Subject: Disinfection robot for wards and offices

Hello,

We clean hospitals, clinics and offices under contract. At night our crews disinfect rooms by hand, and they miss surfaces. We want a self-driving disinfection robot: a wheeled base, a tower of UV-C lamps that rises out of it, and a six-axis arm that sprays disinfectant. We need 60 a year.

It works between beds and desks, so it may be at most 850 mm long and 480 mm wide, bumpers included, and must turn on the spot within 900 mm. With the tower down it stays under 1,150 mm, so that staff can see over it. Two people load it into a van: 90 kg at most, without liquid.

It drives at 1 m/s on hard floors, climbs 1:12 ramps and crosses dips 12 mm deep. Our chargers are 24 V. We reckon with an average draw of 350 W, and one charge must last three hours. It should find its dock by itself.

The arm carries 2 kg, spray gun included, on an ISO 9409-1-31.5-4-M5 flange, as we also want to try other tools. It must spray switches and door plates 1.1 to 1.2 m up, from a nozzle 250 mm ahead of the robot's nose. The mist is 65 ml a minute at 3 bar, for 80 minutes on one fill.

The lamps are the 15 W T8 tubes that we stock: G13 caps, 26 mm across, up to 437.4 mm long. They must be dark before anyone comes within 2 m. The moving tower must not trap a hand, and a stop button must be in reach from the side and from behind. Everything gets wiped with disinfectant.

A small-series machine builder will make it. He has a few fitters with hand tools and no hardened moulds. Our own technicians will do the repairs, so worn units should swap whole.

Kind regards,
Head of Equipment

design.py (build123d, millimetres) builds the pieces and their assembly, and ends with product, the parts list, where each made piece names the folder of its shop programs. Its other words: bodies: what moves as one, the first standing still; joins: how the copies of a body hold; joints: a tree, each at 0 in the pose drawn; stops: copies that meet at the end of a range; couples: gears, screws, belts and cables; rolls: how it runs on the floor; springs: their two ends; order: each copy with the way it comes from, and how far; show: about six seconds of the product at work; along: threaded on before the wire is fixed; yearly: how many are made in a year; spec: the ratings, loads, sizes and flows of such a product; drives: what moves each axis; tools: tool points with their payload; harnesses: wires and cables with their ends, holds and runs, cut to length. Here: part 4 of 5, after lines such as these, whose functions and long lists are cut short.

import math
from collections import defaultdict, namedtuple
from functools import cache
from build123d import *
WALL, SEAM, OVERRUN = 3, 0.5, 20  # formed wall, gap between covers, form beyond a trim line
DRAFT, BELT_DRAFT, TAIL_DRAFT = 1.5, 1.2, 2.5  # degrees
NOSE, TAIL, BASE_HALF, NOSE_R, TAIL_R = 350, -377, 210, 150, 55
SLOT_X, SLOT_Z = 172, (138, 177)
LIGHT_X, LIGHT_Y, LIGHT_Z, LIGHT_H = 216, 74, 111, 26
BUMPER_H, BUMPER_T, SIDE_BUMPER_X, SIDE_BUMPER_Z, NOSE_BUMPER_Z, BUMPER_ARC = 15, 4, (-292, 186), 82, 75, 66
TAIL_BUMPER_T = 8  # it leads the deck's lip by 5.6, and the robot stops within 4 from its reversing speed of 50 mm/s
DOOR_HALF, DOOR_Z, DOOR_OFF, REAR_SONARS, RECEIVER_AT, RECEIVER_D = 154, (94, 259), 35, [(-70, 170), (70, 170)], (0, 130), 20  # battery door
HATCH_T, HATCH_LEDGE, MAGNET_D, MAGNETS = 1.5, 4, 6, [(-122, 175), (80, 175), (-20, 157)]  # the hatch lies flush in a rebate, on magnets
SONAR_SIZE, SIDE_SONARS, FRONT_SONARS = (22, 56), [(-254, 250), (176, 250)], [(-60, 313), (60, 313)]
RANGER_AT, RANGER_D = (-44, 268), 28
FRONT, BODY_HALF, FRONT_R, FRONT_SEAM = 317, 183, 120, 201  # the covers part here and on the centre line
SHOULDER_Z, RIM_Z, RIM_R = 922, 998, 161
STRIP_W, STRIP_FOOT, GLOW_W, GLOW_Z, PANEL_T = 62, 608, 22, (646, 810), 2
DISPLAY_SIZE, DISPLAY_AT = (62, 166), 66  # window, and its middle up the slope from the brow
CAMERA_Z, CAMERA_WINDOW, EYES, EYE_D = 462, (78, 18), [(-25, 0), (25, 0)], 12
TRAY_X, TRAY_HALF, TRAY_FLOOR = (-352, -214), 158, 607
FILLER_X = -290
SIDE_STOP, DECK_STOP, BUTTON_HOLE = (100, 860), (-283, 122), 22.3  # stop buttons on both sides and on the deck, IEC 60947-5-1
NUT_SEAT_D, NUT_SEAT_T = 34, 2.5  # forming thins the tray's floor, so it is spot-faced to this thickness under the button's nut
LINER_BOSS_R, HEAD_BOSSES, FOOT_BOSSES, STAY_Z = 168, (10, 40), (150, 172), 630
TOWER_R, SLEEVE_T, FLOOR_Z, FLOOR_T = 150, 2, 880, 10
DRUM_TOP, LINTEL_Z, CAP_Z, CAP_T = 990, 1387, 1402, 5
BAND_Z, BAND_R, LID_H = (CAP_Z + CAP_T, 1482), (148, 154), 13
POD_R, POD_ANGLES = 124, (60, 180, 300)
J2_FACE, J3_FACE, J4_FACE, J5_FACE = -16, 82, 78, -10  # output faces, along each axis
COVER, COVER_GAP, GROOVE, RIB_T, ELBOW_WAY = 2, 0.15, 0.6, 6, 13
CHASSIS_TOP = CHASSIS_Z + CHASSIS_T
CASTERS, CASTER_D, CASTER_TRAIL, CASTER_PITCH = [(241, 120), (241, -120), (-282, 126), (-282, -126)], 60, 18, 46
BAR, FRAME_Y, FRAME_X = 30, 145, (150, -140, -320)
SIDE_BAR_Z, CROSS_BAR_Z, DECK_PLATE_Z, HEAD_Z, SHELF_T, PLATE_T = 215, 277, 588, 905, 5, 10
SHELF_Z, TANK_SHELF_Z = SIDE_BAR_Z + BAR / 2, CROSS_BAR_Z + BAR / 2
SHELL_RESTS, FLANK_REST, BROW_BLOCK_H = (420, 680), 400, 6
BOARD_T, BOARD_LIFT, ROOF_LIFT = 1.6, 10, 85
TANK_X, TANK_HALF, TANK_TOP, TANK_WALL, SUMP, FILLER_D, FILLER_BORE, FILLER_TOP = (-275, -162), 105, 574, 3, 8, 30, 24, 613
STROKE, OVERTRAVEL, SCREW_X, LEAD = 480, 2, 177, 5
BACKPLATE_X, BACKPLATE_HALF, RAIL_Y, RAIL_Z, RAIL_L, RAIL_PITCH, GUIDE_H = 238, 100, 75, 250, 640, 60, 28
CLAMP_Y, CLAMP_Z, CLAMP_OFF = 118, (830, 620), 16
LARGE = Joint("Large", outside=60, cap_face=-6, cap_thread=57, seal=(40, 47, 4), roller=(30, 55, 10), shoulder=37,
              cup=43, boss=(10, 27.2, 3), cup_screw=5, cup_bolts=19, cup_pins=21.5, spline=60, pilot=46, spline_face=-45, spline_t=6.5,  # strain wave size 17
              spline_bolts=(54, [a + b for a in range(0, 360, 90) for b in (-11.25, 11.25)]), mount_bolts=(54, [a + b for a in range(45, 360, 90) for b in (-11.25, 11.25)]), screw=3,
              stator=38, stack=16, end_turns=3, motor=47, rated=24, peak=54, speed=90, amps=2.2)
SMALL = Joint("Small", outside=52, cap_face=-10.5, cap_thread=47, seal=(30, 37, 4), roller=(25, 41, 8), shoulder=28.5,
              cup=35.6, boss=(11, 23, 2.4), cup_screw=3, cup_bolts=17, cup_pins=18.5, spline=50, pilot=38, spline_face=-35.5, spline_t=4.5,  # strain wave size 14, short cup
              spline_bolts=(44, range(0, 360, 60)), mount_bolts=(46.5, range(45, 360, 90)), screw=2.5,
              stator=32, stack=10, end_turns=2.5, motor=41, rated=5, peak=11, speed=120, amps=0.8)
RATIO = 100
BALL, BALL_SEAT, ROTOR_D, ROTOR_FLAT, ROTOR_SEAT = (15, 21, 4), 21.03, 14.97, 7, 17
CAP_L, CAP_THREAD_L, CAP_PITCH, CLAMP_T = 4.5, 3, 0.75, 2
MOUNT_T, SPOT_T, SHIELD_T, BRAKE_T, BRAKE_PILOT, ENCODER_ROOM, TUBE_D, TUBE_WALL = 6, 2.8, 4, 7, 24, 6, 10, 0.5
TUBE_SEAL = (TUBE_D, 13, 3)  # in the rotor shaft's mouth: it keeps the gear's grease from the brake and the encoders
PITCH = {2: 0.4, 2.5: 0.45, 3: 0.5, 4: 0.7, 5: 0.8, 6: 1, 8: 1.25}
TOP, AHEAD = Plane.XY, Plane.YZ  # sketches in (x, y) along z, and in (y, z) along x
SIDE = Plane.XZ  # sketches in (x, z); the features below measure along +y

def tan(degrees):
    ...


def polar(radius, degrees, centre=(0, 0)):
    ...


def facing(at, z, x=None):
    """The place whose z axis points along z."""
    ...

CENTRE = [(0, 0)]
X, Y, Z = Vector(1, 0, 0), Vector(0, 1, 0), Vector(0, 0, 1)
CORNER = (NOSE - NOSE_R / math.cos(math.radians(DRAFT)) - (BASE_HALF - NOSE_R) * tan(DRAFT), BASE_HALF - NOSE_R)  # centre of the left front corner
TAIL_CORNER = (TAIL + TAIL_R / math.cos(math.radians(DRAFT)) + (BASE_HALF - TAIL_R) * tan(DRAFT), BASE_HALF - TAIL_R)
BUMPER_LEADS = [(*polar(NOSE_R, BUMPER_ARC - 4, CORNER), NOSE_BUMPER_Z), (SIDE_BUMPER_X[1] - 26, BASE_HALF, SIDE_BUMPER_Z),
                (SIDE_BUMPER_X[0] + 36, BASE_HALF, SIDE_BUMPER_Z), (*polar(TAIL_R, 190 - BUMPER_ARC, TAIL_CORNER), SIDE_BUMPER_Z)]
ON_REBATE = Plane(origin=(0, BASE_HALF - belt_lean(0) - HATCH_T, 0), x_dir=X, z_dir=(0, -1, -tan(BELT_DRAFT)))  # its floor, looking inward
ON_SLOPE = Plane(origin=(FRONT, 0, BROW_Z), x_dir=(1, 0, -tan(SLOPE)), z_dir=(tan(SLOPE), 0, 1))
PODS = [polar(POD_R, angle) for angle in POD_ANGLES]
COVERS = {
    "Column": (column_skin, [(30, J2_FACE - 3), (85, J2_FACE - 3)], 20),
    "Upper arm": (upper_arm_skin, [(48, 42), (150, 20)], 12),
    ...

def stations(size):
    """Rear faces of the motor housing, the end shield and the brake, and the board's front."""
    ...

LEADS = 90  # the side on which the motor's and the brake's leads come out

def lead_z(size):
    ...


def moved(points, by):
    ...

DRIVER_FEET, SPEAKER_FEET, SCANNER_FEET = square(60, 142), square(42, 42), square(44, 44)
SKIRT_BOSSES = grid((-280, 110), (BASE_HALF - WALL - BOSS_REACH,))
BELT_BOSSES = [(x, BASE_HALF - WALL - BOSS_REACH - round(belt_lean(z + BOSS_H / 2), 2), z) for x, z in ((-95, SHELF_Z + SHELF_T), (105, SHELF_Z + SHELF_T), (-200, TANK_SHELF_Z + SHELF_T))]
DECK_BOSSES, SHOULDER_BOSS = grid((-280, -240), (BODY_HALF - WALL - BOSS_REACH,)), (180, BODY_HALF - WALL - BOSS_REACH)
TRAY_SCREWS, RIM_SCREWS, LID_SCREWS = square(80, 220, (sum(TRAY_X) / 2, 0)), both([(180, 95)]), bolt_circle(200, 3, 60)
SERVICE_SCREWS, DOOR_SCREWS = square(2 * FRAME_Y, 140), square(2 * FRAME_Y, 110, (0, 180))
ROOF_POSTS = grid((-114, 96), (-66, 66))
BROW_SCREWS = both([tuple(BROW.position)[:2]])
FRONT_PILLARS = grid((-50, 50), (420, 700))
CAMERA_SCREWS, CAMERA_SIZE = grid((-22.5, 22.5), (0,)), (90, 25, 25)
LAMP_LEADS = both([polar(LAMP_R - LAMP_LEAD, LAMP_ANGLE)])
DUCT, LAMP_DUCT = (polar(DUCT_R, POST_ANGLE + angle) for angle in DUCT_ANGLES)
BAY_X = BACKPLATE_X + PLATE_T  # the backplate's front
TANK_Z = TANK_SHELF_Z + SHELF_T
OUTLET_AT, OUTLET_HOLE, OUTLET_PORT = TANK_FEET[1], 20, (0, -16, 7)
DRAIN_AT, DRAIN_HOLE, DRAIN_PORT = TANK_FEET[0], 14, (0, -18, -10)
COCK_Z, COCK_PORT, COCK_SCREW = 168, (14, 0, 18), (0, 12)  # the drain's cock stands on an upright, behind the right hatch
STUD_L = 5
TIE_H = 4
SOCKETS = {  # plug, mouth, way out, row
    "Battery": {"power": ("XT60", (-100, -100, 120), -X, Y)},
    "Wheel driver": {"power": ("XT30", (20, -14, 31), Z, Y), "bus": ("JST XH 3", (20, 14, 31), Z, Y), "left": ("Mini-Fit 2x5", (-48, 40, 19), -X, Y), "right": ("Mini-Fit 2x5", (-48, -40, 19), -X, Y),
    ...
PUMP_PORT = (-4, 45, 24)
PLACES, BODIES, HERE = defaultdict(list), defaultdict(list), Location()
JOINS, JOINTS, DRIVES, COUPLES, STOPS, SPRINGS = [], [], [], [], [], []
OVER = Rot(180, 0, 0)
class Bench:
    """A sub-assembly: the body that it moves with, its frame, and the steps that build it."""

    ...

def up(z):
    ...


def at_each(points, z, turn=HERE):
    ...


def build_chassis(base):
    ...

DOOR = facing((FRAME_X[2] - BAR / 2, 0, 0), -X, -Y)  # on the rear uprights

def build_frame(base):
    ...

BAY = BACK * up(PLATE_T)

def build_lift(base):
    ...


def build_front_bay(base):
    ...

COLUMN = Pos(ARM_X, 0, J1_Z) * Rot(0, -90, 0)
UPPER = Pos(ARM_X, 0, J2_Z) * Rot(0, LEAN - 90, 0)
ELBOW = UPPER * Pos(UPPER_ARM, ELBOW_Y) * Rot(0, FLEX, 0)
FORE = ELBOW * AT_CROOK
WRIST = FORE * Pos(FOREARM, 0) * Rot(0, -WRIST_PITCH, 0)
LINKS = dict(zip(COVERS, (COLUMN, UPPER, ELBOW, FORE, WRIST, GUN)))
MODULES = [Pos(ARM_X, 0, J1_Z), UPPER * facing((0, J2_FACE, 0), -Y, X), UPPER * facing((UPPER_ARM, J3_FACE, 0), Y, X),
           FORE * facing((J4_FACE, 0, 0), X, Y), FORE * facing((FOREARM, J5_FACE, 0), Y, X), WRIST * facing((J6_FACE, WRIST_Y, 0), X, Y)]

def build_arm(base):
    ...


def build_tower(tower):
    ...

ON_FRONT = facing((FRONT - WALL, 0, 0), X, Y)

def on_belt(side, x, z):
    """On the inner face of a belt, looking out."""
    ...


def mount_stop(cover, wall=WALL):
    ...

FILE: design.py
def build_shaft(base):
    for side, piece, flip in ((1, "Left liner", HERE), (-1, "Right liner", OVER)):
        liner, levels = base.aside(), ((HEAD_Z + PLATE_T, HEAD_BOSSES), (DECK_PLATE_Z + SHELF_T, FOOT_BOSSES))
        bond = (liner.put(piece), "glue")
        liner.put("Liner boss", *[up(z) * Rot(0, 0, side * angle) for z, angles in levels for angle in angles], way=side * Y, join=bond)
        liner.put("Liner stay", up(STAY_Z) * flip, way=side * Y, join=bond)
        base.fit(piece, liner, travel=6, then=side * 220 * Y)
        for z, angles in levels:
            base.screws("Button screw M4x10", [polar(LINER_BOSS_R, side * angle) for angle in angles], z + 5)
        base.screws("Button screw M5x12", [(FRAME_X[0], STAY_Z)], side * (FRAME_Y + BAR / 2 + 5), SIDE, side)


def build_covers(base):
    sides = [(1, "Left", HERE), (-1, "Right", Rot(0, 0, 180))]
    for side, hand, turn in sides:
        skirt, corner = base.aside(), Pos(CORNER[0], side * CORNER[1])
        bond, flip = (skirt.put(f"{hand} skirt"), "glue"), HERE if side > 0 else OVER
        bosses, slant = [(x, side * y) for x, y in SKIRT_BOSSES], X + side * Y
        skirt.put("Cover boss", *at_each(bosses, CHASSIS_TOP, turn), way=-side * Y, join=bond)
        skirt.put("Corner lens", corner * up(LIGHT_Z) * flip, way=-slant, join=bond)
        skirt.put("Side bumper", facing((sum(SIDE_BUMPER_X) / 2, side * BASE_HALF, SIDE_BUMPER_Z), side * Y, X), way=side * Y, join=bond)
        skirt.put("Nose bumper", corner * up(NOSE_BUMPER_Z) * flip * Rot(0, 0, DRAFT), way=slant, join=bond)
        tail = Pos(TAIL_CORNER[0], side * TAIL_CORNER[1], SIDE_BUMPER_Z) * Rot(0, 180, 0)
        skirt.put("Tail bumper", tail * flip * Rot(0, 0, DRAFT), way=side * Y - X, join=bond)
        brow, z = BROW_SCREWS[side < 0], SLOT_Z[1] + WALL + BROW_BLOCK_H
        skirt.put("Brow boss", Pos(*brow, z) * Rot(0, 0, side * DRAFT), way=-X, join=bond)
        base.fit(f"{hand} skirt", skirt, way=side * Y, travel=220)
        base.screws("Button screw M4x10", [brow], z + 5)
        base.screws("Button screw M4x10", bosses, CHASSIS_TOP + 5, travel=110, then=side * 100 * Y)
    front = base.aside()
    bond, wall = (front.put("Front shell"), "glue"), front.within(ON_FRONT)
    front.put("Dark panel", way=X + Z, join=bond)
    front.within(ON_SLOPE.location).put("Display", Pos(-DISPLAY_AT, 0, -WALL), way=-Z, join=bond)
    wall.put("Strip lens", Pos(0, sum(GLOW_Z) / 2, WALL - PANEL_T), way=-Z, join=("Dark panel-1", "glue"))
    wall.put("Camera eye", *at_each(moved(EYES, (0, CAMERA_Z)), 0), join=(wall.put("Camera window", Pos(0, CAMERA_Z), join=bond), "glue"))
    wall.put("Strip light", Pos(0, sum(GLOW_Z) / 2), way=-Z, join=bond)
    wall.put("Sonar", *at_each(FRONT_SONARS, 0), way=-Z, join=bond)
    for at in FRONT_PILLARS:
        pillar = front.within(BAY * Pos(*at))
        pillar.screws("Insert M4x6", CENTRE, 0, side=-1, join=(pillar.put("Front pillar", way=-Z, join=bond), "press"))
    base.fit("front shell", front, way=X, travel=150)
    base.screws("Cap screw M4x16", FRONT_PILLARS, BACKPLATE_X, AHEAD, -1, travel=125, then=250 * Y)
    for side, hand, turn in sides:
        belt = base.aside()
        bond = (belt.put(f"{hand} belt"), "glue")
        belt.put("Belt boss", *[Pos(x, side * y, z) * turn for x, y, z in BELT_BOSSES], way=-side * Y, join=bond)
        belt.put("Sonar", *[on_belt(side, *at) for at in SIDE_SONARS], way=-side * Y, join=bond)
        belt.put("Range sensor", on_belt(side, *RANGER_AT), way=-side * Y, join=bond)
        rebate = facing((0, side * ON_REBATE.origin.Y, 0), (0, -1, -side * tan(BELT_DRAFT)), X)
        magnets = belt.within(rebate).put("Magnet", *at_each(MAGNETS, min(side, 0) * (WALL - HATCH_T)), way=side * Z, travel=10, join=bond)
        base.fit(f"{hand} belt", belt, way=side * Y, travel=220)
        hatch = base.put("Side hatch", rebate * up(-max(side, 0) * HATCH_T), way=side * Y, travel=20)
        JOINS.extend([hatch, magnet, "magnet"] for magnet in magnets)
        for x, y, z in BELT_BOSSES:
            base.screws("Button screw M4x10", [(x, side * y)], z + 5, then=Vector(0, -side * 50, 180))
    roof = base.within(up(SHELF_Z + SHELF_T))
    roof.screws("Standoff M4x85", ROOF_POSTS, 0, travel=140, then=-400 * Y)
    roof.put("Drip roof", up(ROOF_LIFT), travel=100, then=-400 * Y)
    roof.screws("Button screw M4x10", ROOF_POSTS, ROOF_LIFT + WALL, travel=60, then=-400 * Y)
    rear, door = base.within(DOOR * up(DOOR_OFF)), base.aside(DOOR * up(DOOR_OFF))
    bond = (door.put("Battery door"), "glue")
    door.put("Sonar", *at_each(REAR_SONARS, 0), way=-Z, join=bond)
    door.put("Dock receiver", Pos(*RECEIVER_AT), way=-Z, join=bond)
    rear.fit("battery door", door)
    rear.screws("Button screw M5x10", DOOR_SCREWS, WALL)
    for side, hand, turn in sides:
        shell, bosses, shoulder = base.aside(), [(x, side * y) for x, y in DECK_BOSSES], [(SHOULDER_BOSS[0], side * SHOULDER_BOSS[1])]
        bond = (shell.put(f"{hand} shell"), "glue")
        shell.put("Cover boss", *at_each(bosses, DECK_PLATE_Z + SHELF_T, turn), way=-side * Y, join=bond)
        shell.put("Shoulder boss", *at_each(shoulder, HEAD_Z + PLATE_T, turn), way=-side * Y, join=bond)
        for piece, x, heights in (("Shell rest", FRAME_X[0], SHELL_RESTS), ("Flank rest", FRAME_X[1], [FLANK_REST])):
            shell.put(piece, *[Pos(x, side * (FRAME_Y + BAR / 2), z) * turn for z in heights], way=-side * Y, join=bond)
        mount_stop(shell.within(facing((SIDE_STOP[0], side * BODY_HALF, SIDE_STOP[1]), side * Y, X)))
        base.fit(f"{hand} shell", shell, travel=18, then=side * 220 * Y)
        base.screws("Button screw M4x10", bosses, DECK_PLATE_Z + SHELF_T + 5)
        base.screws("Button screw M4x10", shoulder, HEAD_Z + PLATE_T + 5)
    tray = base.aside()
    tray.put("Deck tray")
    mount_stop(tray.within(Pos(*DECK_STOP, TRAY_FLOOR + WALL)), NUT_SEAT_T)
    base.screws("Standoff M4x14", TRAY_SCREWS, DECK_PLATE_Z + SHELF_T, travel=90)
    base.fit("tray", tray)
    base.screws("Button screw M4x10", TRAY_SCREWS, TRAY_FLOOR + WALL)
    base.screws("Standoff M4x80", RIM_SCREWS, HEAD_Z + PLATE_T, travel=90)
    base.put("Rim plate", up(RIM_Z - WALL))
    base.screws("Button screw M4x10", RIM_SCREWS, RIM_Z)
    edge = base.put("Safety edge", up(RIM_Z), in_place="wound")
    JOINS.extend([edge, liner, "clamp"] for liner in ("Left liner-1", "Right liner-1"))
    base.put("Neck grommet", Pos(FILLER_X, 0, TRAY_FLOOR + WALL), join=("Deck tray-1", "press"))
    base.put("Filler cap", Pos(FILLER_X, 0, FILLER_TOP), join=("Tank-1", "press"))


ROBOT = Bench("base")
build_chassis(ROBOT)
build_frame(ROBOT)
build_lift(ROBOT)
build_front_bay(ROBOT)
build_arm(ROBOT)
build_tower(ROBOT.within(body="tower"))
build_shaft(ROBOT)
build_covers(ROBOT)


# ---------------------------------------------------------------- Wiring
CAN, SENSOR, LIGHT = "GND CANH CANL", "+5V GND RS_A RS_B", "+24V GND LIGHT"
ARM_BUS, LINK, RISER = "ARM ARM ARM ARM GND GND GND GND CANH CANL", "+24V GND AUX GND RUN MIDDLE LEVEL", "GND CANH_UP CANL_UP"
CAP_BUS = "+24V GND LAMPS GUARD UV_HALF UV_ON CANH CANL"
SIDE_LOOP, DECK_LOOP = "ENABLE LOOP1 ENABLE LOOP2 PRIME LOOP3", "LOOP1 STOP1 LOOP2 STOP2 LOOP3 START"
HEADERS = {  # plug, place on the board, angle, the net of each pin
    "Power board": {"J1": ("XT60", (-64, -8), 270, "GND BAT"), "J2": ("XT30", (-64, -32), 270, "GND CHARGE"), "J3": ("JST XH", (-64, 24), 90, "START READY +24V RELEASE AUX ENABLE GND LEVEL"),
                    "J4": ("XT30", (64, 36), 90, "GND WHEELS"), "J5": ("XT30", (64, -10), 90, "GND LIFT"), "J6": ("XT30", (64, 17), 90, "GND TOWER"),
                    "J7": ("JST VH", (64, -32), 90, "GND PC"), "J8": ("JST XH", (-50, 49), 0, LINK), "J9": ("JST XH", (-28, 49), 0, DECK_LOOP), "J10": ("JST XH", (-8, 49), 0, SIDE_LOOP),
                    "J11": ("JST XH", (10, 49), 0, "GND +24V -"), "J12": ("JST XH", (26, 49), 0, "GND RELEASE")},
    "Control board": {"J1": ("JST XH", (-45, -44), 0, LINK), "J2": ("Micro-Fit", (62, 10), 90, f"{CAN} {SENSOR} {LIGHT} +24V GND TOP +24V GND BOTTOM"),
                      "J3": ("Micro-Fit", (62, -28), 90, f"{CAN} {LIGHT} {LIGHT} SPK_P SPK_N GND"), "J4": ("JST XH", (-48, 44), 0, SENSOR), "J5": ("JST XH", (-62, -25), 90, SENSOR),
                      "J6": ("JST XH", (-62, 18), 90, "AUX PUMP +24V FANS +24V FANS GND PRESSURE"), "J7": ("JST XH", (-25, 44), 0, SENSOR),
                      **{f"J{n + 7}": ("JST XH", (x, -44), 0, f"GND NOSE{n} GND FLANK{n}") for n, x in ((1, -12), (2, 12))}},
    "Tower board": {"J1": ("XT30", (2, -12), 90, "GND TOWER"), "J2": ("JST XH", (3, 12), 90, f"+24V GND {RISER}"), "J3": ("JST PHD", (-49, 16), 90, ARM_BUS), "J4": ("JST VH", (-14, -27), 0, "GND UV"),
                    "J5": ("JST VH", (-14, 27), 0, "GND UV"), "J6": ("JST XH", (-49, -8), 90, f"{CAP_BUS} CANH_UP CANL_UP GND")},
    "Cap board": {"J1": ("JST XH", polar(60, 108), 18, f"{CAP_BUS} CANH CANL GND"),
                  **{f"J{n + 1}": ("JST XH", polar(56, a - 20), a + 70, f"+5V GND CLEAR{n} +5V GND EMPTY{n} MOTION") for n, a in enumerate(POD_ANGLES, 1)}},
    "Joint board": {"J1": ("JST PHD", polar(12.5, 210), 300, ARM_BUS), "J2": ("JST PHD", polar(12.5, 330), 60, ARM_BUS + " COIL TOOL"), "J3": ("JST PHD", polar(13, LEADS), 180, "U U V V W W COIL BRAKE")},
}
HARNESSES = []
COLOURS = {"GND": "black", "CANH": "yellow", "CANL": "green", "CANH_UP": "yellow", "CANL_UP": "green", "RS_A": "white", "RS_B": "grey", "U": "brown", "V": "blue", "W": "yellow", "+5V": "orange",
           **dict.fromkeys("PACK BAT CHARGE WHEELS LIFT TOWER ARM UV AUX PC COIL +24V".split(), "red")}
PAIRED = "CANH CANL CANH_UP CANL_UP RS_A RS_B".split()
# Data pairs, 120 ohm: kind and diameter. A screen's drain is spliced to the GND wire behind the plug.
PAIR, ARM_PAIR, SCREENED_PAIR = ("2x0.14 twisted pair", 2.4), ("2x0.08 twisted pair robot cable", 1.6), ("2x0.14 screened twisted pair robot cable", 3)
SERVO_LEAD = "U V W +5V GND ENC_A ENC_B BRAKE_P BRAKE_N"


def frame_of(copy):
    piece, number = copy.rsplit("-", 1)
    return Bench(next(body for body, names in BODIES.items() if copy in names), PLACES[piece][int(number) - 1])


def step_of(copy, steps=ROBOT.steps):
    """The step that brings a copy, alone or in a group."""
    return next((k + ("group" in s) for k, s in enumerate(steps) if copy in s.get("put", ()) or step_of(copy, s.get("steps", ())) is not None), None)


class Harness:
    def __init__(self, name, after, cover=None):
        self.cover = {"cover": cover} if cover else {}
        self.after, self.pins, self.ends, self.holds, self.runs, self.wires, self.cables = ROBOT.steps[step_of(after)]["put"][0], {}, {}, {}, [], [], []
        HARNESSES.append({"name": name, "after": self.after, "ends": self.ends, "holds": self.holds, "runs": self.runs, "wires": self.wires, "cables": self.cables})

    def header(self, end, board, ref, **more):
        self.ends[end] = {"board": board, "ref": ref, **more}
        self.pins[end] = HEADERS["Joint board" if "joint" in board else board[:-2]][ref][3].split()

    def lead(self, end, copy, at, out, nets="", by="lead", row=None, **more):
        on = frame_of(copy)
        self.ends[end] = {"on": copy, "by": by, "at": on.point(*at), "out": on.way(out), **({"row": on.way(row)} if row else {}), **more}
        self.pins[end] = nets.split()

    def socket(self, end, copy, name, nets="", **more):
        plug, at, out, row = SOCKETS[copy[:-2]][name]
        self.lead(end, copy, at, out, nets, plug, row, **more)

    def stick(self, hold, copy, at, normal, along, bundle, after):
        """A tie mount stuck on a copy."""
        mount = Bench(frame_of(copy).body).copy("Tie mount", facing(at, normal, along))
        JOINS.append([mount, copy, "glue"])
        ROBOT.steps.insert(step_of(after) + 1, {"put": [mount], "from": list(normal), "travel": 8})
        self.holds[hold] = {"tie": mount, "at": frame_of(mount).point(0, 0, TIE_H + bundle / 2), "along": ROBOT.way(along)}
        return mount

    def tie(self, *place):
        """Its mount goes on just before the harness is laid."""
        self.after = HARNESSES[-1]["after"] = self.stick(*place, self.after)

    def run(self, *via, **more):
        via = [list(v) if isinstance(v, tuple) else v for v in via]
        self.runs.append({"via": via, **self.cover, **more})

    def connect(self, a, b, size="AWG24", amps=0.1, nets=None, first=1, pair=PAIR):
        """A wire to each pin of b from the next pin of a that has its net; a bus takes a twisted pair."""
        free, cores = list(enumerate(self.pins[a], 1))[first - 1:], []
        for pin, net in enumerate(self.pins[b], 1):
            if net in (nets.split() if nets else self.pins[a]):
                free.remove(source := next(p for p in free if p[1] == net))
                if net in PAIRED:
                    cores.append([net, str(source[0]), str(pin), COLOURS[net], 0.05])
                else:
                    self.wires.append([net, f"{a}.{source[0]}", f"{b}.{pin}", f"{size} {COLOURS.get(net, 'violet')}", amps])
        if cores:
            self.cable(a, b, *pair, cores=cores)

    def cable(self, a, b, kind="USB cable", d=3.5, **more):
        self.cables.append({"kind": kind, "d": d, "from": a, "to": b, **({"amps": 0.4} if "USB" in kind else {}), **more})


POWER, CONTROL, SHELF_TOP = "Power board-1", "Control board-1", SHELF_Z + SHELF_T


def wire_rear():
    h = Harness("Battery", "Deck plate-1")
    h.socket("pack", "Battery-1", "power", "GND PACK")
    h.lead("breaker", "Main breaker-1", (11, 0, -22), X, "PACK BAT", "screw", Y, pitch=7)
    h.header("board", POWER, "J1")
    h.tie("t", "Tank shelf-1", (-215, -112, TANK_Z), Z, X, 8)
    h.holds["y"] = {"at": [-275, -128, 335], "along": [1, 0, 0]}
    h.tie("low", "Tank shelf-1", (-322, -103, TANK_Z), Z, X, 9)
    h.tie("high", "Rear upright-4", (FRAME_X[2] + BAR / 2, -138, 420), X, Z, 9)
    h.run("pack", 125, (-360, -100, 240), (-352, -102, 290), "low", 67, "y", 74, "t", 165, (-110, -100, 303), "board")
    h.run("breaker", 125, (-306, -116, 478), "high", 95, "y")
    for a, b in (("pack", "breaker"), ("breaker", "board"), ("pack", "board")):
        h.connect(a, b, "AWG12 silicone", 20)

    h = Harness("Charging", "Deck plate-1")
    for end, n, net in (("plus", 1, "CHARGE"), ("minus", 2, "GND")):
        h.lead(end, f"Cap screw M5x10-{n}", (0, 0, 0), -X, net, "ring M5", Z)
    h.header("board", POWER, "J2")
    h.tie("t1", "Rear upright-4", (FRAME_X[2] - BAR / 2, -138, 180), -X, Z, 5)
    h.tie("t2", "Tank shelf-1", (-180, -121, TANK_Z), Z, X, 5)
    h.run("plus", 207, (-346, -115, 76), (-348, -139, 93), (-346, -134, 125), "t1", 295, (-343, -133, 235), (-343, -120, 285), (-315, -120, 304), "t2", 120, (-110, -116, 296), "board")
    h.run("minus", 267, (-334, -10, 76), (-342, -115, 72), (-345, -141, 93), (-342, -134, 125), "t1")
    for end in ("plus", "minus"):
        h.connect("board", end, "AWG16 silicone", 10)

    h = Harness("Service panel", "Deck plate-1", "ties")
    h.lead("key", "Release key-1", (0, 0, -30), -Z, "+24V RELEASE AUX ENABLE START ARMED", "screw", Y, pitch=3.5)
    h.lead("reset", "Reset button-1", (0, 0, -30), -Z, "ARMED READY", "screw", Y, pitch=4)
    h.lead("probe", "Tank outlet-1", (OUTLET_HOLE / 2, 0, OUTLET_PORT[2]), X, "GND LEVEL")
    h.header("board", POWER, "J3")
    h.tie("high", "Rear upright-2", (-147, -130, 440), Y, Z, 5.5)
    h.tie("t", "Rear upright-2", (-147, -130, 335), Y, Z, 5.5)
    h.holds["y"] = {"at": [-288, -35, 500], "along": [0, -1, 0]}
    h.run("key", 46, "y", 265, (-286, -108, 500), (-230, -130, 495), (-160, -124, 480), "high", 110, "t", 155, (-125, -112, 311), (-88, -60, 296), "board")
    h.run("reset", 110, (-284, 20, 505), "y")
    h.run("probe", 215, (-185, -85, 581), (-160, -115, 560), "high")
    for end in ("key", "reset", "probe"):
        h.connect("board", end, "AWG22", 0.7)
    h.connect("key", "reset", "AWG22", 0.7)

    h = Harness("Deck stop", "Deck plate-1", "ties")
    h.lead("stop", "Stop button-3", (0, 0, -30), -Z, DECK_LOOP, "screw", Y, pitch=3.5)
    h.header("board", POWER, "J9", keyed="red housing")
    h.tie("low", "Rear upright-1", (-147, 130, 345), -Y, Z, 5)
    h.tie("high", "Rear upright-1", (-147, 130, 490), -Y, Z, 5)
    h.run("board", 250, (-70, 20, 305), (-100, 105, 310), (-135, 120, 318), "low", 150, "high", 250, (-180, 122, 530), (-260, 122, 505), "stop")
    h.connect("board", "stop", "AWG22")

    h = Harness("Side stop", "Head plate-1", "ties")  # the two sides' buttons are in series
    h.lead("left", "Stop button-1", (0, 0, -30), -Z, "ENABLE SIDE1 ENABLE SIDE2 PRIME SIDE3", "screw", Y, pitch=3.5)
    h.lead("right", "Stop button-2", (0, 0, -30), -Z, "SIDE1 LOOP1 SIDE2 LOOP2 SIDE3 LOOP3", "screw", Y, pitch=3.5)
    h.header("board", POWER, "J10", keyed="yellow housing")
    h.holds["y"] = {"at": [5, 0, 308], "along": [1, 0, 0]}
    h.run("board", 80, (-20, -20, 292), "y")
    for n, side, end in ((1, 1, "left"), (2, -1, "right")):
        for k, z in enumerate((350, 560, 770), 1):
            h.tie(f"{end}{k}", f"Tall upright-{n}", (FRAME_X[0] - BAR / 2, side * 152, z), -X, Z, 5)
        h.run("y", 245, (85, side * 125, 308), (122, side * 150, 315), f"{end}1", 220, f"{end}2", 220, f"{end}3", 150, (124, side * 145, 810), (118, side * 132, 850), end)
    for a, b in (("board", "left"), ("board", "right"), ("left", "right")):
        h.connect(a, b, "AWG22")

    h = Harness("Pump and fans", "Deck plate-1")
    h.header("board", CONTROL, "J6")
    h.lead("pump", "Pump-1", (PUMP_PORT[0], 17, 52), Y, "AUX PUMP GND PRESSURE")
    h.tie("t", "Tank shelf-1", (-200, 111, TANK_Z), Z, X, 5.5)
    h.holds["y"] = {"at": [-292, 75, 355], "along": [0.2, 1, -0.2]}
    h.run("pump", 65, "y", 135, (-268, 113, 335), "t", 155, (-105, 104, 295), "board")
    h.connect("board", "pump", "AWG22", 0.5)
    for n, length in ((1, 60), (2, 140)):
        h.lead(f"fan{n}", f"Fan-{n}", (0, -29, -15), -Z, "+24V FANS")
        h.run(f"fan{n}", length, "y")
        h.connect("board", f"fan{n}", first=2 * n + 1)

    h = Harness("Suction hose", "Tank-1")
    h.lead("tank", "Tank outlet-1", OUTLET_PORT, -Y, by="fitting")
    h.lead("pump", "Pump-1", (PUMP_PORT[0], -PUMP_PORT[1], PUMP_PORT[2]), -Y, by="fitting")
    h.tie("t", "Rear upright-4", (FRAME_X[2] + 7, BAR / 2 - FRAME_Y, 385), Y, Z, 6)
    h.run("tank", 260, (-219, -108, 574), (-228, -118, 540), (-290, -116, 450), "t", 125, (-313, -108, 335), "pump")
    h.cable("tank", "pump", "FEP-lined PU hose 6x4", 6)

    h = Harness("Drain hose", "Tank-1")
    h.lead("tank", "Drain elbow-1", DRAIN_PORT, -Y, by="fitting")
    h.lead("cock", "Drain cock-1", COCK_PORT, -X, by="fitting")
    h.stick("t", "Tank shelf-1", (DRAIN_AT[0], -100, TANK_SHELF_Z), -Z, -Y, 8, "Tank shelf-1")
    h.run("tank", 150, "t", 210, (-216, -145, 250), (-200, -165, 195), "cock")
    h.cable("tank", "cock", "FEP-lined PU hose 8x6", 8)

    h = Harness("Rear sensors", "Pump-1", "ties")
    h.header("board", CONTROL, "J7")
    for end, unit in (("left", "Sonar-7"), ("middle", "Dock receiver-1"), ("right", "Sonar-8")):
        h.socket(end, unit, "bus", SENSOR)
    for n, x in ((1, FRAME_X[1]), (3, FRAME_X[2])):
        h.tie(f"t{n}", f"Rear upright-{n}", (x + 7, FRAME_Y + BAR / 2, 180), Y, X, 3.5)
    h.run("board", 200, (-52, 160, 262), (-75, 197, 232), (-105, 172, 188), "t1", 190, "t3", 160, (-348, 140, 172), (-338, 100, 150), "left",
          100, (-338, 35, 150), "middle", 100, (-338, -35, 150), "right")
    for a, b in (("board", "left"), ("left", "middle"), ("middle", "right")):
        h.connect(a, b)


def wire_bumpers():
    for n, side, hand, length in ((1, 1, "Left", 370), (2, -1, "Right", 355)):
        def strip(end, piece, hole, nets):
            """The socket in a strip's back is reached through a hole in the skirt."""
            copy, (x, y, z) = f"{piece} bumper-{n}", BUMPER_LEADS[hole]
            back = Bench("", frame_of(copy).at.inverse())
            h.lead(end, copy, back.point(x, side * y, z), Vector(back.way(-side * Y)), nets, "JST ZH 2", Vector(back.way(Z)))

        h, x = Harness(f"Bumpers {n}", f"{hand} skirt-1", "ties"), BUMPER_LEADS[1][0]
        h.header("board", CONTROL, f"J{n + 7}", keyed="label")
        strip("nose", "Nose", 0, f"GND NOSE{n}")
        strip("side", "Side", 1, f"GND FLANK{n}")
        h.tie("t", "Chassis plate-1", (x - 24, side * 178, CHASSIS_TOP), Z, side * Y, 3)
        h.holds["tape"] = {"by": "tape", "on": f"{hand} skirt-1", "at": [x + 30, side * (BASE_HALF - WALL - 1), 76], "along": [1, 0, 0]}
        h.run("board", length, (24 * n - 56, 8, 268), (24 * n - 50, 0, 225), (60, side * 70, 165), (122, side * 135, 112), (128, side * 163, 104), "t", 70, (x - 21, side * 200, 92), (x - 10, side * 192, 82), "side")
        h.run("t", 95, (x - 27, side * 201, 92), (x - 8, side * 202, 74), "tape", 95, (250, side * 180, 78), "nose")
        h.connect("board", "nose", "AWG26 silicone")
        h.connect("board", "side", "AWG26 silicone", first=3)

        h = Harness(f"Tail bumper {n}", f"{hand} skirt-1")  # in series with the side strip
        strip("side", "Side", 2, "GND TAIL")
        strip("tail", "Tail", 3, "GND TAIL")
        h.run("side", 115, (-300, side * 190, 82), "tail")
        h.connect("side", "tail", "AWG26 silicone")

def wire_chassis():
    h = Harness("Board link", "Pump-1")
    h.header("power", POWER, "J8")
    h.header("control", CONTROL, "J1")
    h.run("power", 92, (-67, 2, 278), "control")
    h.connect("power", "control", "AWG22", 1)

    h = Harness("Wheel supply", "Pump-1")
    h.header("board", POWER, "J4")
    h.socket("driver", "Wheel driver-1", "power", "GND WHEELS")
    h.run("board", 215, (44, -24, 285), (46, -8, 232), (100, -14, 170), "driver")
    h.connect("board", "driver", "AWG16 silicone", 10)

    h = Harness("Brake release", "Pump-1")
    h.header("board", POWER, "J12", keyed="blue housing")
    h.socket("driver", "Wheel driver-1", "release", "GND RELEASE")
    h.run("board", 220, (8, -14, 270), (12, -8, 228), (95, -38, 160), "driver")
    h.connect("board", "driver", "AWG22", 0.7)

    for n, side in ((1, 1), (2, -1)):
        h = Harness(f"Wheel motor {n}", "Speaker-1")
        h.lead("motor", f"Hub stator-{n}", (0, 0, -17), -Z, SERVO_LEAD)
        h.socket("driver", "Wheel driver-1", "left" if side > 0 else "right", SERVO_LEAD, fitted_in_place=True)
        h.run("motor", 120, (-20, side * 85, 92), (-10, side * 52, 110), "driver")
        h.connect("driver", "motor", "AWG18 silicone", 6, "U V W")
        h.connect("driver", "motor", "AWG24 silicone", nets=SERVO_LEAD[6:])

    h = Harness("Chassis signals", "Pump-1")
    h.header("board", CONTROL, "J3")
    h.socket("driver", "Wheel driver-1", "bus", CAN)
    h.lead("speaker", "Speaker-1", (14, 0, 17), X, "SPK_P SPK_N")
    h.holds["y"] = {"at": [25, 6, 200], "along": [0, 0, -1]}
    h.run("board", 130, (34, 26, 282), (25, 6, 245), "y", 115, (60, 12, 160), "driver")
    h.run("y", 160, (0, 3, 130), "speaker")
    h.connect("board", "driver")
    h.connect("board", "speaker")
    for n, side, length in ((1, 1, 240), (2, -1, 245)):
        h.socket(f"light{n}", f"Corner light-{n}", "light", LIGHT)
        h.tie(f"t{n}", "Chassis plate-1", (175, side * 110, CHASSIS_TOP), Z, X, 3)
        h.run("y", length, (45, side * 45, 150), (115, side * 100, 115), f"t{n}", 115, (245, side * 114, 106), f"light{n}")
        h.connect("board", f"light{n}", first=3 * n + 1)


def wire_front():
    def on_backplate(hold, y, z, bundle):
        h.tie(hold, "Backplate-1", (BAY_X, y, z), X, Z, bundle)

    h = Harness("Front supply", "Depth camera-1")
    h.header("lift", POWER, "J5", keyed="label")
    h.header("pc", POWER, "J7")
    h.socket("driver", "Lift driver-1", "power", "GND LIFT")
    h.socket("computer", "Computer-1", "power", "GND PC")
    h.tie("t1", "Board shelf-1", (118, -112, SHELF_TOP), Z, X, 6)
    on_backplate("t2", -88, 420, 5)
    h.run("lift", 110, (62, -92, 282), "t1", 305, (243, -114, 262), (256, -94, 320), "t2", 215, (262, -86, 575), "driver")
    h.run("pc", 95, (60, -112, 272), "t1", 215, (243, -120, 255), (272, -95, 280), "computer")
    h.connect("lift", "driver", "AWG16 silicone", 6)
    h.connect("pc", "computer", "AWG20 silicone", 1.2)

    h = Harness("Lift motor", "Depth camera-1", "ties")
    h.socket("driver", "Lift driver-1", "motor", SERVO_LEAD)
    h.socket("motor", "Lift servo-1", "motor", SERVO_LEAD)
    on_backplate("t1", -72, 470, 6.5)
    on_backplate("t2", -72, 245, 6.5)
    on_backplate("middle", -72, 380, 6.5)
    h.run("driver", 95, "t1", 95, "middle", 140, "t2", 185, (257, -92, 210), (240, -113, 205), (190, -80, 210), "motor")
    h.connect("driver", "motor", "AWG18 silicone", 6, "U V W")
    h.connect("driver", "motor", "AWG24 silicone", nets=SERVO_LEAD[6:])

    for name, unit, port, via in (("Scanner", "Scanner-1", "scanner", [200, (250, 0, 200), (238, 8, 168), (245, 28, 134), (268, 66, 118)]),
                                  ("Front camera", "Depth camera-1", "camera", [90, (253, 4, 440)])):
        h = Harness(name, "Depth camera-1")
        h.socket("computer", "Computer-1", port)
        h.socket("unit", unit, "data")
        h.run("computer", *via, "unit")
        h.cable("computer", "unit")

    h = Harness("Display", "Depth camera-1")
    h.socket("computer", "Computer-1", "display")
    h.socket("unit", "Display-1", "data")
    on_backplate("t", -80, 720, 3.5)
    h.run("computer", 395, (272, -104, 385), (268, -102, 580), "t", 235, (268, -85, 830), "unit")
    h.cable("computer", "unit")

    h = Harness("Safety edge", "Right liner-1")
    h.socket("driver", "Lift driver-1", "edge", "GND DOWN GND UP")
    h.socket("edge", "Safety edge-1", "signal", "GND DOWN")
    h.socket("head", "Head edge-1", "signal", "GND UP", keyed="black housing")
    on_backplate("t1", -24, 690, 3.5)
    on_backplate("t2", -24, 870, 3.5)
    h.tie("t3", "Head plate-1", (222, -30, HEAD_Z + PLATE_T), Z, X, 3.5)
    h.run("driver", 65, "t1", 190, "t2", 90, (257, -26, 920), "t3", 170, (185, -40, 935), (155, -78, 950), "edge")
    h.run("t3", 95, (175, -50, 940), "head")
    h.connect("driver", "edge")
    h.connect("driver", "head", first=3)

    h = Harness("Front signals", "Depth camera-1", "ties")
    h.header("board", CONTROL, "J2")
    h.socket("computer", "Computer-1", "bus", CAN)
    h.socket("driver", "Lift driver-1", "bus", CAN)
    h.socket("strip", "Strip light-1", "light", LIGHT)
    for n, net in ((1, "TOP"), (2, "BOTTOM")):
        h.socket(f"sonar{n}", f"Sonar-{n}", "bus", SENSOR)
        h.socket(f"limit{n}", f"Limit switch-{n}", "signal", f"+24V GND {net}")
        h.connect("board", f"limit{n}", first=8 + 3 * n)
    h.tie("t1", "Board shelf-1", (118, 100, SHELF_TOP), Z, X, 7)
    on_backplate("t2", 65, 262, 7)
    on_backplate("t3", 65, 370, 6)
    on_backplate("t4", 65, 510, 5)
    on_backplate("middle", 65, 675, 3)
    on_backplate("t5", 65, 830, 3)
    h.run("board", 110, (60, 90, 280), "t1", 210, (200, 104, 228), (243, 112, 222), (257, 85, 228), "t2", 115, "t3", 145, "t4",
          170, "middle", 160, "t5", 110, (252, 52, 872), (235, 47, 875), "limit1")
    h.run("t2", 105, (262, 66, 300), (272, 74, 335), "computer")
    h.run("t2", 110, (262, 70, 298), (282, 88, 310), "sonar2", 150, (290, 0, 290), "sonar1")
    h.run("t3", 95, (252, 53, 395), (235, 47, 395), "limit2")
    h.run("t4", 55, "driver")
    h.run("t4", 245, (270, 58, 600), (270, 25, 680), "strip")
    for a, b, first in (("board", "computer", 1), ("computer", "driver", 1), ("board", "sonar2", 4), ("sonar2", "sonar1", 1), ("board", "strip", 8)):
        h.connect(a, b, first=first)

    for n, side, ref, lead_in in ((1, 1, "J4", [85, (-75, 135, 268)]), (2, -1, "J5", [230, (-98, 35, 266), (-106, -10, 240), (-105, -110, 240)])):
        h = Harness(f"Belt sensors {n}", f"Range sensor-{n}", "ties")
        h.header("board", CONTROL, ref)
        h.tie("t", "Board shelf-1", (-112, side * 148, SHELF_TOP), Z, side * Y, 3.5)
        for end, unit in (("rear", f"Sonar-{2 * n + 1}"), ("middle", f"Range sensor-{n}"), ("front", f"Sonar-{2 * n + 2}")):
            h.socket(end, unit, "bus", SENSOR)
        for k, x in enumerate((-150, 66), 1):
            h.holds[f"tape{k}"] = {"by": "tape", "on": f"{('Left', 'Right')[n - 1]} belt-1", "at": Bench("", on_belt(side, x, RANGER_AT[1])).point(0, 0, -1.8), "along": [1, 0, 0]}
        h.run("board", *lead_in, "t", 175, (-130, side * 170, 242), (-235, side * 172, 245), "rear", 125, (-235, side * 176, 262), "tape1",
              125, (-65, side * 176, 268), "middle", 130, (-25, side * 176, 268), "tape2", 130, (158, side * 176, 256), "front")
        for a, b in (("board", "rear"), ("rear", "middle"), ("middle", "front")):
            h.connect(a, b)


HOSE = ("FEP-lined PU hose 3x1.5 in a containment sleeve", 3.5)  # the sleeve is shrunk on at its upper end, and drains at its lower one


def up_the_post(side, angle, duct=DUCT):
    """The slack bows toward the tower's axis."""
    x, y = polar(3, angle, duct)
    bow = 0.9 if duct == LAMP_DUCT else 0.97
    return [(k * x, side * k * y, z) for k, z in ((1, FLOOR_Z - 5), (bow, 1000), (bow, 1150), (bow, 1300), (1, CAP_Z + 8))]


def wire_tower():
    h = Harness("Tower feed", "Cap plate-1", "ties")
    h.header("power", POWER, "J6", keyed="label")
    h.header("logic", POWER, "J11", keyed="white housing")
    h.socket("master", "Computer-1", "arm bus", RISER, keyed="blue housing")
    h.header("supply", "Tower board-1", "J1")
    h.header("bus", "Tower board-1", "J2")
    h.socket("computer", "Computer-1", "tower")
    h.socket("camera", "Depth camera-2", "data")
    h.lead("pump", "Pump-1", PUMP_PORT, Y, by="fitting")
    h.lead("union", "Hose union-1", (0, -14, 8), -Y, by="fitting")
    h.tie("t1", "Board shelf-1", (118, 120, SHELF_TOP), Z, X, 6)
    h.tie("t2", "Backplate-1", (BAY_X, 80, 400), X, Z, 9)
    h.tie("middle", "Backplate-1", (BAY_X, 80, 510), X, Z, 9)
    h.tie("t3", "Backplate-1", (BAY_X, 76, 620), X, Z, 9)
    h.tie("t4", "Tower floor-1", (105, 88, FLOOR_Z), -Z, -X, 9)
    h.tie("t5", "Tower floor-1", (-15, 92, FLOOR_Z), -Z, -X, 6.5)
    for hold, upright, x in (("flank", "Rear upright-1", FRAME_X[1]), ("front", "Tall upright-1", FRAME_X[0])):  # the hose passes outside the frame, away from the boards
        h.tie(hold, upright, (x + 7, FRAME_Y + BAR / 2, 330), Y, X, HOSE[1])
    for n in (1, 2):
        h.holds[f"clamp{n}"] = {"by": f"Cable clamp-{n}", "at": frame_of(f"Cable clamp-{n}").point(0, 0, CLAMP_OFF), "along": [0, 0, -1]}
    h.run("power", 260, (56, -40, 292), (70, 60, 298), (82, 112, 262), "t1", 305, (243, 120, 250), (257, 92, 290), "t2", 115, "middle", 115, "t3", 140, (258, 80, 660), (261, 98, 675), (264, 116, 660), "clamp2")
    h.run("logic", 270, (5, 10, 285), (45, 122, 270), "t1")
    h.run("master", 80, (268, 58, 388), (258, 76, 378), "t2")
    h.run("pump", 250, (-290, 112, 322), (-230, 160, 328), "flank", 295, "front", 190, (230, 150, 335), (258, 100, 355), "t2")
    h.run("computer", 150, (272, 108, 292), (268, 112, 325), "t2")
    h.run("clamp2", 415, *[(x, CLAMP_Y, z) for x, z in ((264, 575), (252, 546), (224, 534), (196, 546), (184, 575), (184, 780))], "clamp1", cover="braid")  # hangs in a U
    h.run("clamp1", 115, (165, 108, 866), "t4", 130, (72, 70, 855), (62, 32, 828), "supply")
    h.run("t4", 165, (76, 66, 850), (70, 10, 822), "bus")
    h.run("t4", 125, "t5", 165, (-90, 88, 874), (-110, 50, 872), "union")
    h.run("t5", 850, (-45, 100, 852), *up_the_post(1, 300), (-30, 90, 1451), (50, 8, 1451), "camera")
    h.connect("power", "supply", "AWG16 silicone", 12)
    h.connect("bus", "logic", "AWG24 silicone", 0.3)
    h.connect("bus", "master", "AWG26 silicone", first=3, pair=SCREENED_PAIR)
    h.cable("computer", "camera", "USB robot cable")
    h.cable("pump", "union", *HOSE)

    h = Harness("Cap", "Cap plate-1", "ties")
    h.header("tower", "Tower board-1", "J6")
    h.header("cap", "Cap board-1", "J1", keyed="label")
    h.run("tower", 830, (-5, 35, 830), (-54, 108, 832), *up_the_post(1, 180), (-42, 95, 1440), "cap")
    h.pins["cap"] = f"{CAP_BUS} - - GND".split()
    h.connect("tower", "cap", "AWG26 PTFE", pair=SCREENED_PAIR)
    rising = [[f"{net}_UP>{net}", pin, pin, COLOURS[net], 0.05] for pin, net in (("9", "CANH"), ("10", "CANL"))]
    h.cable("tower", "cap", *SCREENED_PAIR, cores=rising)  # the bus goes up to the cap and comes down again to the arm

    for n, side, ref in ((1, 1, "J4"), (2, -1, "J5")):
        h = Harness(f"Ballast {n}", "Cap plate-1")
        h.header("board", "Tower board-1", ref)
        h.socket("ballast", f"Ballast-{n}", "power", "GND UV")
        h.run("board", 65, (50, side * 42, 842), (58, side * 58, 855), "ballast")
        h.connect("board", "ballast", "AWG20 silicone", 1.5)
        x, y = LAMP_LEADS[n - 1]
        for port, holder, after in (("foot", f"Lamp holder-{n}", "Tower post-2"), ("head", f"Lamp holder-{n + 2}", "Cap plate-1")):
            h, at = Harness(f"Lamp {port} {n}", after, "ties"), frame_of(holder).at
            h.socket("ballast", f"Ballast-{n}", port, "LAMP_A - LAMP_B", keyed="label")
            h.lead("lamp", holder, (at.inverse() * Pos(x, y, at.position.Z)).position, -Z, "LAMP_A LAMP_B", "spring", pitch=2)
            h.connect("ballast", "lamp", "AWG22 PTFE", 0.3)
            if port == "foot":
                h.run("ballast", 150, ((x - 10) / 2, side * 85, 834), (x, y, FLOOR_Z - 10), "lamp")
            else:
                h.tie("t", "Cap plate-1", (-14, side * 106, BAND_Z[0]), Z, -side * Y, 3)
                h.run("ballast", 700, (-45, side * 105, 826), *up_the_post(side, 90, LAMP_DUCT), "t", 85, ((x - 14) / 2, side * 78, CAP_Z + 34), "lamp")

    for n, (x, y) in enumerate(PODS, 1):
        h = Harness(f"Person detector {n}", "Visor-1")
        h.header("board", "Cap board-1", f"J{n + 1}", keyed="label")
        h.lead("detector", f"Person detector-{n}", (0, 0, 5), -Z, f"+5V GND CLEAR{n}")
        h.socket("radar", f"Radar-{n}", "signal", f"+5V GND EMPTY{n} MOTION")
        h.run("board", 200, (*polar(95, POD_ANGLES[n - 1] - 28), 1455), (x, y, BAND_Z[1]), "detector")
        h.run("board", 105, (*polar(100, POD_ANGLES[n - 1] - 10), 1452), "radar")
        h.connect("board", "detector", "AWG26 PTFE")
        h.connect("board", "radar", "AWG26 PTFE", first=4)


def wire_arm():
    joints = [(Bench("", at), size, f"{size.name} {{}}-{n % 3 + 1}".format) for n, (at, size) in enumerate(zip(MODULES, [LARGE] * 3 + [SMALL] * 3))]
    column, upper, elbow, fore, wrist, gun = (Bench("", at).point for at in LINKS.values())

    def bore(n, x, y=0):
        """Through a joint, from its board to its flange."""
        module, size, _ = joints[n - 1]
        return [module.point(x, y, z) for z in (stations(size)[3] - 2, -8)]

    def behind(n, x, y, z):
        module, size, _ = joints[n - 1]
        return module.point(x, y, stations(size)[3] - z)

    for n, (module, size, copy) in enumerate(joints, 1):
        h, r, brake = Harness(f"J{n} motor", copy("stator")), size.motor / 2, stations(size)[2]
        h.header("board", copy("joint board"), "J3", fitted_in_place=True)
        h.lead("stator", copy("stator"), (0, size.stator / 2 - 1.3, lead_z(size)), Y, "U U V V W W" if size is LARGE else "U V W")
        h.lead("brake", copy("brake"), (*polar(r, 70), brake + 2.5), Vector(*polar(1, 70)), "COIL BRAKE", "solder", pitch=2)
        h.run("stator", 55 if n in (4, 6) else 60, module.point(-1, r + 4, brake + 8), behind(n, -2, r - 2, 16), "board")
        h.run("brake", 45 if size is LARGE else 40, behind(n, 8, r + 2, 2), behind(n, 5, r - 3, 16), "board")
        h.connect("board", "stator", "AWG24 PTFE", 1.6)
        h.connect("board", "brake", "AWG26 PTFE")

    ways = [[70, (-10, -8, 826)],
            [190, behind(1, -5, -4, 20), *bore(1, 1.5, -1.5), "column", 240, column(88, -16, -3), column(125, -27, -2.2), *bore(2, 1, -2)[::-1], behind(2, -5, -4, 18)],
            [122, upper(22, 93, -9), upper(45, 78, -12), "bone", 132, upper(135, 15, -18), upper(170, -25, -4), upper(192, -28, 6)],
            [233, behind(3, 5, -4, 18), *bore(3, -1, -2), elbow(15, 27, 3), elbow(40, 28, 3), elbow(56, 11, 4)],
            [340, behind(4, -5, -2, 18), *bore(4, 0, 2.2), fore(120, -5, 8), fore(150, -35, 19), fore(185, -75, 14), fore(225, -103, 12)],
            [140, behind(5, -5, -2, 18), *bore(5, 1.5, 1.5), "t", 55, wrist(-44, 12, -6)]]
    boards = ["Tower board-1", *[copy("joint board") for _, _, copy in joints]]
    plugs = [("J3", "J1"), ("J2", "J2"), ("J1", "J2"), ("J1", "J1"), ("J2", "J1"), ("J2", "J1")]  # a board's two bus plugs are in parallel; each lead takes the nearer
    for n, (way, (out, into)) in enumerate(zip(ways, plugs), 1):
        h = Harness(f"J{n} bus", {1: "Hose union-1", 5: boards[4]}.get(n, boards[n]))
        h.header("out", boards[n - 1], out, fitted_in_place=True)
        h.header("in", boards[n], into, fitted_in_place=True, **({"after": "@J5"} if n == 5 else {}))
        if "column" in way:
            h.tie("column", "Column bone-1", column(48, J2_FACE, -9), Y, Z, 4.5)
        if "bone" in way:
            h.holds["bone"] = {"tie": "Upper arm bone-1", "at": upper(105, 31, -13.8), "along": Bench("", UPPER).way(X - 0.7 * Y)}
        if "t" in way:
            h.holds["t"] = {"tie": "Small encoder spacer-3", "at": wrist(-25, 3, -3), "along": Bench("", WRIST).way(-X)}
        h.run("out", *way, "in")
        h.connect("out", "in", "AWG26 silicone", round(sum(size.amps for _, size, _ in joints[n - 1:]) / ARM_BUS.count("ARM"), 2), ARM_BUS, pair=ARM_PAIR)

    h = Harness("Valve", "Lance-1")
    h.header("board", boards[6], "J2", fitted_in_place=True)
    h.lead("valve", "Valve-1", (12, 0, 0), -Z, "COIL TOOL")
    h.run("board", 185, behind(6, -6, -4, 19), *bore(6, -1.5, -1.5), gun(3, -12, 2), gun(14, 8, 2), "valve")
    h.connect("board", "valve", "AWG26 silicone")

    h = Harness("Arm hose", "Column bone-1")
    h.lead("union", "Hose union-1", (0, 0, 20), Z, by="fitting", after="Hose union-1")
    h.lead("valve", "Valve-1", (0, 0, 0), -Z, by="fitting", after="Lance-1")
    for hold, link, copy, at, along, normal in (("t1", COLUMN, "Column bone-1", (48, J2_FACE, 4), X, Y), ("t2", UPPER, "Upper arm bone-1", (105, 30, 13.6), X - 0.7 * Y, None),
                                                ("t3", ELBOW, "Elbow bone-1", (36, 22, -ELBOW_WAY / 2), X - 0.4 * Y, Z), ("t4", FORE, "Forearm bone-1", (152, -41, -14.6), X - 1.1 * Y, None),
                                                ("t5", WRIST, "Small encoder spacer-3", (-25, 3.4, 4), -X, None)):
        on = Bench("", link)
        if normal:
            mount = h.stick(hold, copy, on.point(*at), Vector(on.way(normal)), Vector(on.way(along)), HOSE[1], copy)
            h.holds[hold]["after"] = mount
            ROBOT.steps[step_of(mount)].update({"from": on.way(Y), "travel": 60})
        else:
            h.holds[hold] = {"tie": copy, "at": on.point(*at), "along": on.way(along), "after": ROBOT.steps[step_of(copy)]["put"][0]}
    h.run("union", 300, (-74, 6, 812), *bore(1, -1.5, 1.5), "t1",
          333, column(85, -16, 3), column(120, -28, 2.2), *bore(2, -1, 2)[::-1], upper(18, 94, 5), upper(60, 68, 8), "t2",
          285, upper(135, 8, 15), upper(170, -12, 4), upper(198, -29, -4), *bore(3, 1, 2), elbow(17, 28, -2), "t3",
          243, elbow(56, 10, -2), *bore(4, 0, -2.2), fore(120, -8, -10), "t4",
          216, fore(185, -78, -10), fore(218, -104, 0), *bore(5, -1.5, -1.5), "t5",
          225, wrist(-48, 12, 2), *bore(6, 1.5), gun(12, -3, -1), "valve")
    h.cable("union", "valve", *HOSE)


wire_rear()
wire_chassis()
wire_front()
wire_bumpers()
wire_tower()
wire_arm()


# ---------------------------------------------------------------- Parts list
WHITE, DARK, CYAN, PAINTED, BLACK = "white plastic", "#2b2b2d plastic", "#45e6ee plastic", "white paint", "#2b2b2d paint"
ALLOY, SHEET = "aluminium 6061-T6", "aluminium 5052-H32"


def sized(*pieces):
    return [f"{size.name} {piece}" for size in (LARGE, SMALL) for piece in pieces]


MADE = [  # material, finish, pieces
    ("ABS", DARK, ["Left skirt", "Right skirt"]),
    ("ASA", WHITE, ["Left belt", "Right belt", "Front shell", "Left shell", "Right shell", "Deck tray", "Rim plate", "Lid", "Battery door"]),
    ("ABS", "black plastic", ["Well floor", "Well wall", "Well roof", "Drip roof"]),
    ("acrylic", DARK, ["Dark panel", "Visor"]),
    ("acrylic", "black plastic", ["Camera window"]),
    ("acrylic", CYAN, ["Strip lens", "Corner lens", "Light band"]),
    ("acrylic", "clear", ["Band pane", "Camera eye"]),
    ("PA12", PAINTED, ["Pod", "Gun nose", *[f"{link} {half} cover" for link in COVERS for half in ("back", "front")]]),
    ("PA12", "grey plastic", ["Cover boss", "Belt boss", "Shoulder boss", "Brow boss", "Brow block", "Shell rest", "Flank rest", "Front pillar", "Dock block", "Liner boss", "Liner stay", *sized("encoder spacer")]),
    ("HDPE", WHITE, ["Tank"]),
    ("mild steel S235", "zinc steel", ["Chassis plate", "Spring bridge"]),
    ("steel DC01", PAINTED, ["Side hatch"]),
    ("stainless steel 303", "stainless steel", ["Guide post", *sized("rotor shaft")]),
    ("stainless steel 316", "stainless steel", ["Lance", *sized("cable tube")]),
    ("spring steel", "steel", ["Wheel spring"]),
    ("copper", "nickel", ["Charging contact"]),
    ("aluminium 6063-T6", "aluminium", ["Tall upright", "Rear upright", "Frame bar"]),
    ("aluminium 6063-T6", BLACK, ["Tower post"]),
    ("aluminium 1050-H14", "aluminium", ["Flat reflector"]),
    ("aluminium 7075-T6", "aluminium", [*sized("output flange", "clamp ring"), "Column bone", "Upper arm bone", "Elbow bone", "Forearm bone", "Wrist bone", "Gun bracket"]),
    (SHEET, "aluminium", ["Board shelf", "Tank shelf", "Deck plate", "Bearing retainer", "Camera bracket", "Lamp plate"]),
    (SHEET, PAINTED, ["Left sleeve", "Right sleeve", "Service panel"]),
    (SHEET, BLACK, ["Left liner", "Right liner"]),
    (ALLOY, BLACK, ["Tower floor", "Cap plate", "Sleeve rib", "Sleeve brace"]),
    (ALLOY, "polished aluminium", ["Long ring"]),
    (ALLOY, "aluminium", ["Wheel carrier", "Axle cap", "Backplate", "Carriage plate", "Gusset", "Drive bracket", "Head plate", "Centring bush",
                          *sized("bearing cap", "gear housing", "motor housing", "end shield")]),
    ("FR4", "green plastic", ["Power board", "Control board", "Tower board", "Cap board", *sized("joint board")]),
]
PIECES = {name: {"folder": name.lower().replace(" ", "_"), "material": material, "finish": finish} for material, finish, names in MADE for name in names}


def threads(d, points, z0, z1, male=False, pitch=None):
    return [{"male": male, "d": d, "pitch": pitch or PITCH[d], "from": [*p, z0], "to": [*p, z1]} for p in points]


def buy(what, finish, material, grams, **more):
    """A bought part or unit; grams holds the mass of each of its pieces."""
    PIECES.update({name: {"bought": what, "finish": finish, "material": material, "grams": g, **more} for name, g in grams.items()})


for name in PLACES:
    kind, _, thread = name.rpartition(" M")
    if kind in ("Cap screw", "Button screw", "Insert"):
        PIECES[name] = {"bought": {"Cap screw": "ISO4762", "Button screw": "ISO7380", "Insert": "INSERT"}[kind] + " M" + thread}
    elif kind == "Standoff":
        d, length = map(int, thread.split("x"))
        PIECES[name] = {"bought": f"hexagon spacer M{thread}, male-female", "finish": "zinc steel", "material": "steel", "threads": threads(d, CENTRE, 0, -STUD_L, True) + threads(d, CENTRE, length, length - 2 * d)}
PIECES.update({"Dowel": {"bought": "ISO2338 5x10"}, "Cup pin": {"bought": "ISO2338 3x12"}, "Washer M5": {"bought": "ISO7089 M5"}, "Magnet": {"bought": f"MAGNET {MAGNET_D}x{WALL - HATCH_T}"}})
PIECES.update({f"Steady {half} ring": {"bought": "BEARING 6000"} for half in ("inner", "outer")})
for size, number, torque, watts, holding, grams in ((LARGE, 17, 0.32, 50, 0.35, (62, 30, 48, 84, 12, 55, 4, 5, 45, 75)), (SMALL, "14 short cup", 0.08, 18, 0.1, (30, 14, 20, 46, 7, 40, 2, 5, 20, 28))):
    parts = ("circular spline", "flexspline", "wave generator", "stator", "rotor", "brake", "brake disc", "brake hub", "roller inner ring", "roller outer ring")
    spline, cup, generator, stator, rotor, brake, disc, hub, inner, outer = ({f"{size.name} {piece}": g} for piece, g in zip(parts, grams))
    buy(f"strain wave reducer set, size {number}, {RATIO}:1", "steel", "steel", spline | cup | generator)
    buy(f"frameless servo motor {size.stator} x {size.stack + 2 * size.end_turns:g}, 24 V {watts} W, {torque} Nm", "steel", "steel", stator | rotor)
    buy(f"spring-applied holding brake {size.motor} mm with counter plate and hub, {holding} Nm, 24 V 2 W", "blackened steel", "steel", brake | disc | hub)
    buy("crossed roller bearing {} x {} x {}".format(*size.roller), "steel", "steel", inner | outer)
    buy("radial shaft seal {} x {} x {}".format(*size.seal), "black rubber", "rubber NBR", {f"{size.name} shaft seal": 2})
    for piece, male in (("bearing cap", True), ("gear housing", False)):
        PIECES[f"{size.name} {piece}"]["threads"] = threads(size.cap_thread, CENTRE, size.cap_face, size.cap_face - CAP_THREAD_L, male, CAP_PITCH)
buy("radial shaft seal {} x {} x {}, springless".format(*TUBE_SEAL), "black rubber", "rubber FKM", {"Tube seal": 0.3})
buy("sealed ball bearing 6702-2RS, {} x {} x {}".format(*BALL), "steel", "steel", {"Rotor inner ring": 1.4, "Rotor outer ring": 2})
buy("wave spring washer 15 x 17", "steel", "spring steel", {"Wave spring": 0.3})
buy("reflective optical code disc 15 x 30", "stainless steel", "aluminium", {"Rotor encoder": 3})
buy("hardened diamond locating pin 3 x 12", "steel", "steel", {"Diamond pin": 0.6})
buy("two-pole encoder magnet ring 10 x 21", "blackened steel", "steel", {"Output encoder": 4})
buy(f"spacer sleeve 2.2 x 4 x {ENCODER_ROOM}", "brass", "brass", {"Spacer sleeve": 0.4})
buy("hub servo motor 6.5 inch, 24 V 150 W, with encoder, 4 Nm brake and tyre", "dark grey paint", "aluminium", {"Hub stator": 1700, "Hub rotor": 1200, "Tyre": 400})
buy(f"swivel caster {CASTER_D} mm, 50 kg", "blackened steel", "steel", {"Caster plate": 110, "Caster fork": 120, "Caster wheel": 90})
PIECES["Tyre"].update(finish="black rubber", material="rubber")
PIECES["Caster wheel"].update(finish="black plastic", material="PA6")
buy("sintered bronze bush 12 x 16 x 35", "bronze", "bronze", {"Guide bush": 22})
buy("slot nut M5 for an 8 mm slot", "zinc steel", "steel", {"Slot nut": 10}, threads=threads(5, CENTRE, -0.6, -7.8))
buy("linear guide, size 15, 640 long, with two blocks", "steel", "steel", {"Rail": 930, "Rail block": 180})
buy(f"ball screw 16 x {LEAD} with flange nut, ends machined", "steel", "steel", {"Ball screw": 880, "Ball nut": 190})
buy("angular contact ball bearing 7001, 12 x 28 x 8", "steel", "steel", {"Thrust inner ring": 7, "Thrust outer ring": 14})
buy("bearing locknut M12x1", "blackened steel", "steel", {"Locknut": 12}, threads=threads(12, CENTRE, 0, 8, pitch=1))
buy("servo motor, 60 flange, 24 V 200 W, with brake and absolute encoder", "black paint", "aluminium", {"Lift servo": 1050, "Servo rotor": 350})
buy("flexible clamp coupling 30 x 34, bores 14 and 10", "aluminium", "aluminium", {"Coupling": 50})
buy("rubber buffer 16 x 13 with M5 stud", "black rubber", "rubber", {"Buffer": 7}, threads=threads(5, CENTRE, 0, -8, True))
buy("inductive proximity switch 24 V, NPN, factor 1, range 4 mm", "yellow plastic", "PBT", {"Limit switch": 20})
buy("cable clamp for a 10 mm bundle, on a foot", "black plastic", "PA6", {"Cable clamp": 15})
buy("LiFePO4 battery 22.4 V 55 Ah, seven cells, with BMS protection and thermistor", "blue plastic", "ABS", {"Battery": 12000})
buy("two-channel servo driver 24 V 2 x 10 A, CAN with terminator, brake release input", "black paint", "aluminium", {"Wheel driver": 430})
buy("servo driver 24 V 10 A, CAN with terminator, an inhibit input for each direction", "black paint", "aluminium", {"Lift driver": 280})
buy("fanless computer 24 V 25 W, two CAN ports and USB", "grey paint", "aluminium", {"Computer": 750})
buy("2D laser scanner 5 V 2 W, USB", "black plastic", "PC", {"Scanner": 190}, threads=threads(4, SCANNER_FEET, 0, 7))
buy("stereo depth camera 5 V 2 W, USB", "black paint", "aluminium", {"Depth camera": 72}, threads=threads(3, CAMERA_SCREWS, 0, 6))
buy("bar touch display 7 inch, 5 V 2 W, USB", DARK, "ABS", {"Display": 140})
buy("ultrasonic distance sensor 5 V, RS-485", WHITE, "ABS", {"Sonar": 20})
buy("time-of-flight distance sensor 5 V, RS-485", DARK, "ABS", {"Range sensor": 12})
buy("infrared docking receiver 5 V, RS-485", DARK, "ABS", {"Dock receiver": 8})
buy("people-tracking radar 60 GHz for vehicles, 5 V, 130 x 130 degrees, 6 m, PTFE radome, serial input for its own motion, output high while clear", "black paint", "aluminium", {"Radar": 18})
for name, thick, length, grams in (("Side bumper", BUMPER_T, 480, 34), ("Nose bumper", BUMPER_T, 240, 17), ("Tail bumper", TAIL_BUMPER_T, 170, 22)):
    buy(f"self-adhesive switching strip {BUMPER_H} x {thick} x {length}, normally closed, with rear socket", "#1c1c1c rubber", "rubber EPDM", {name: grams})
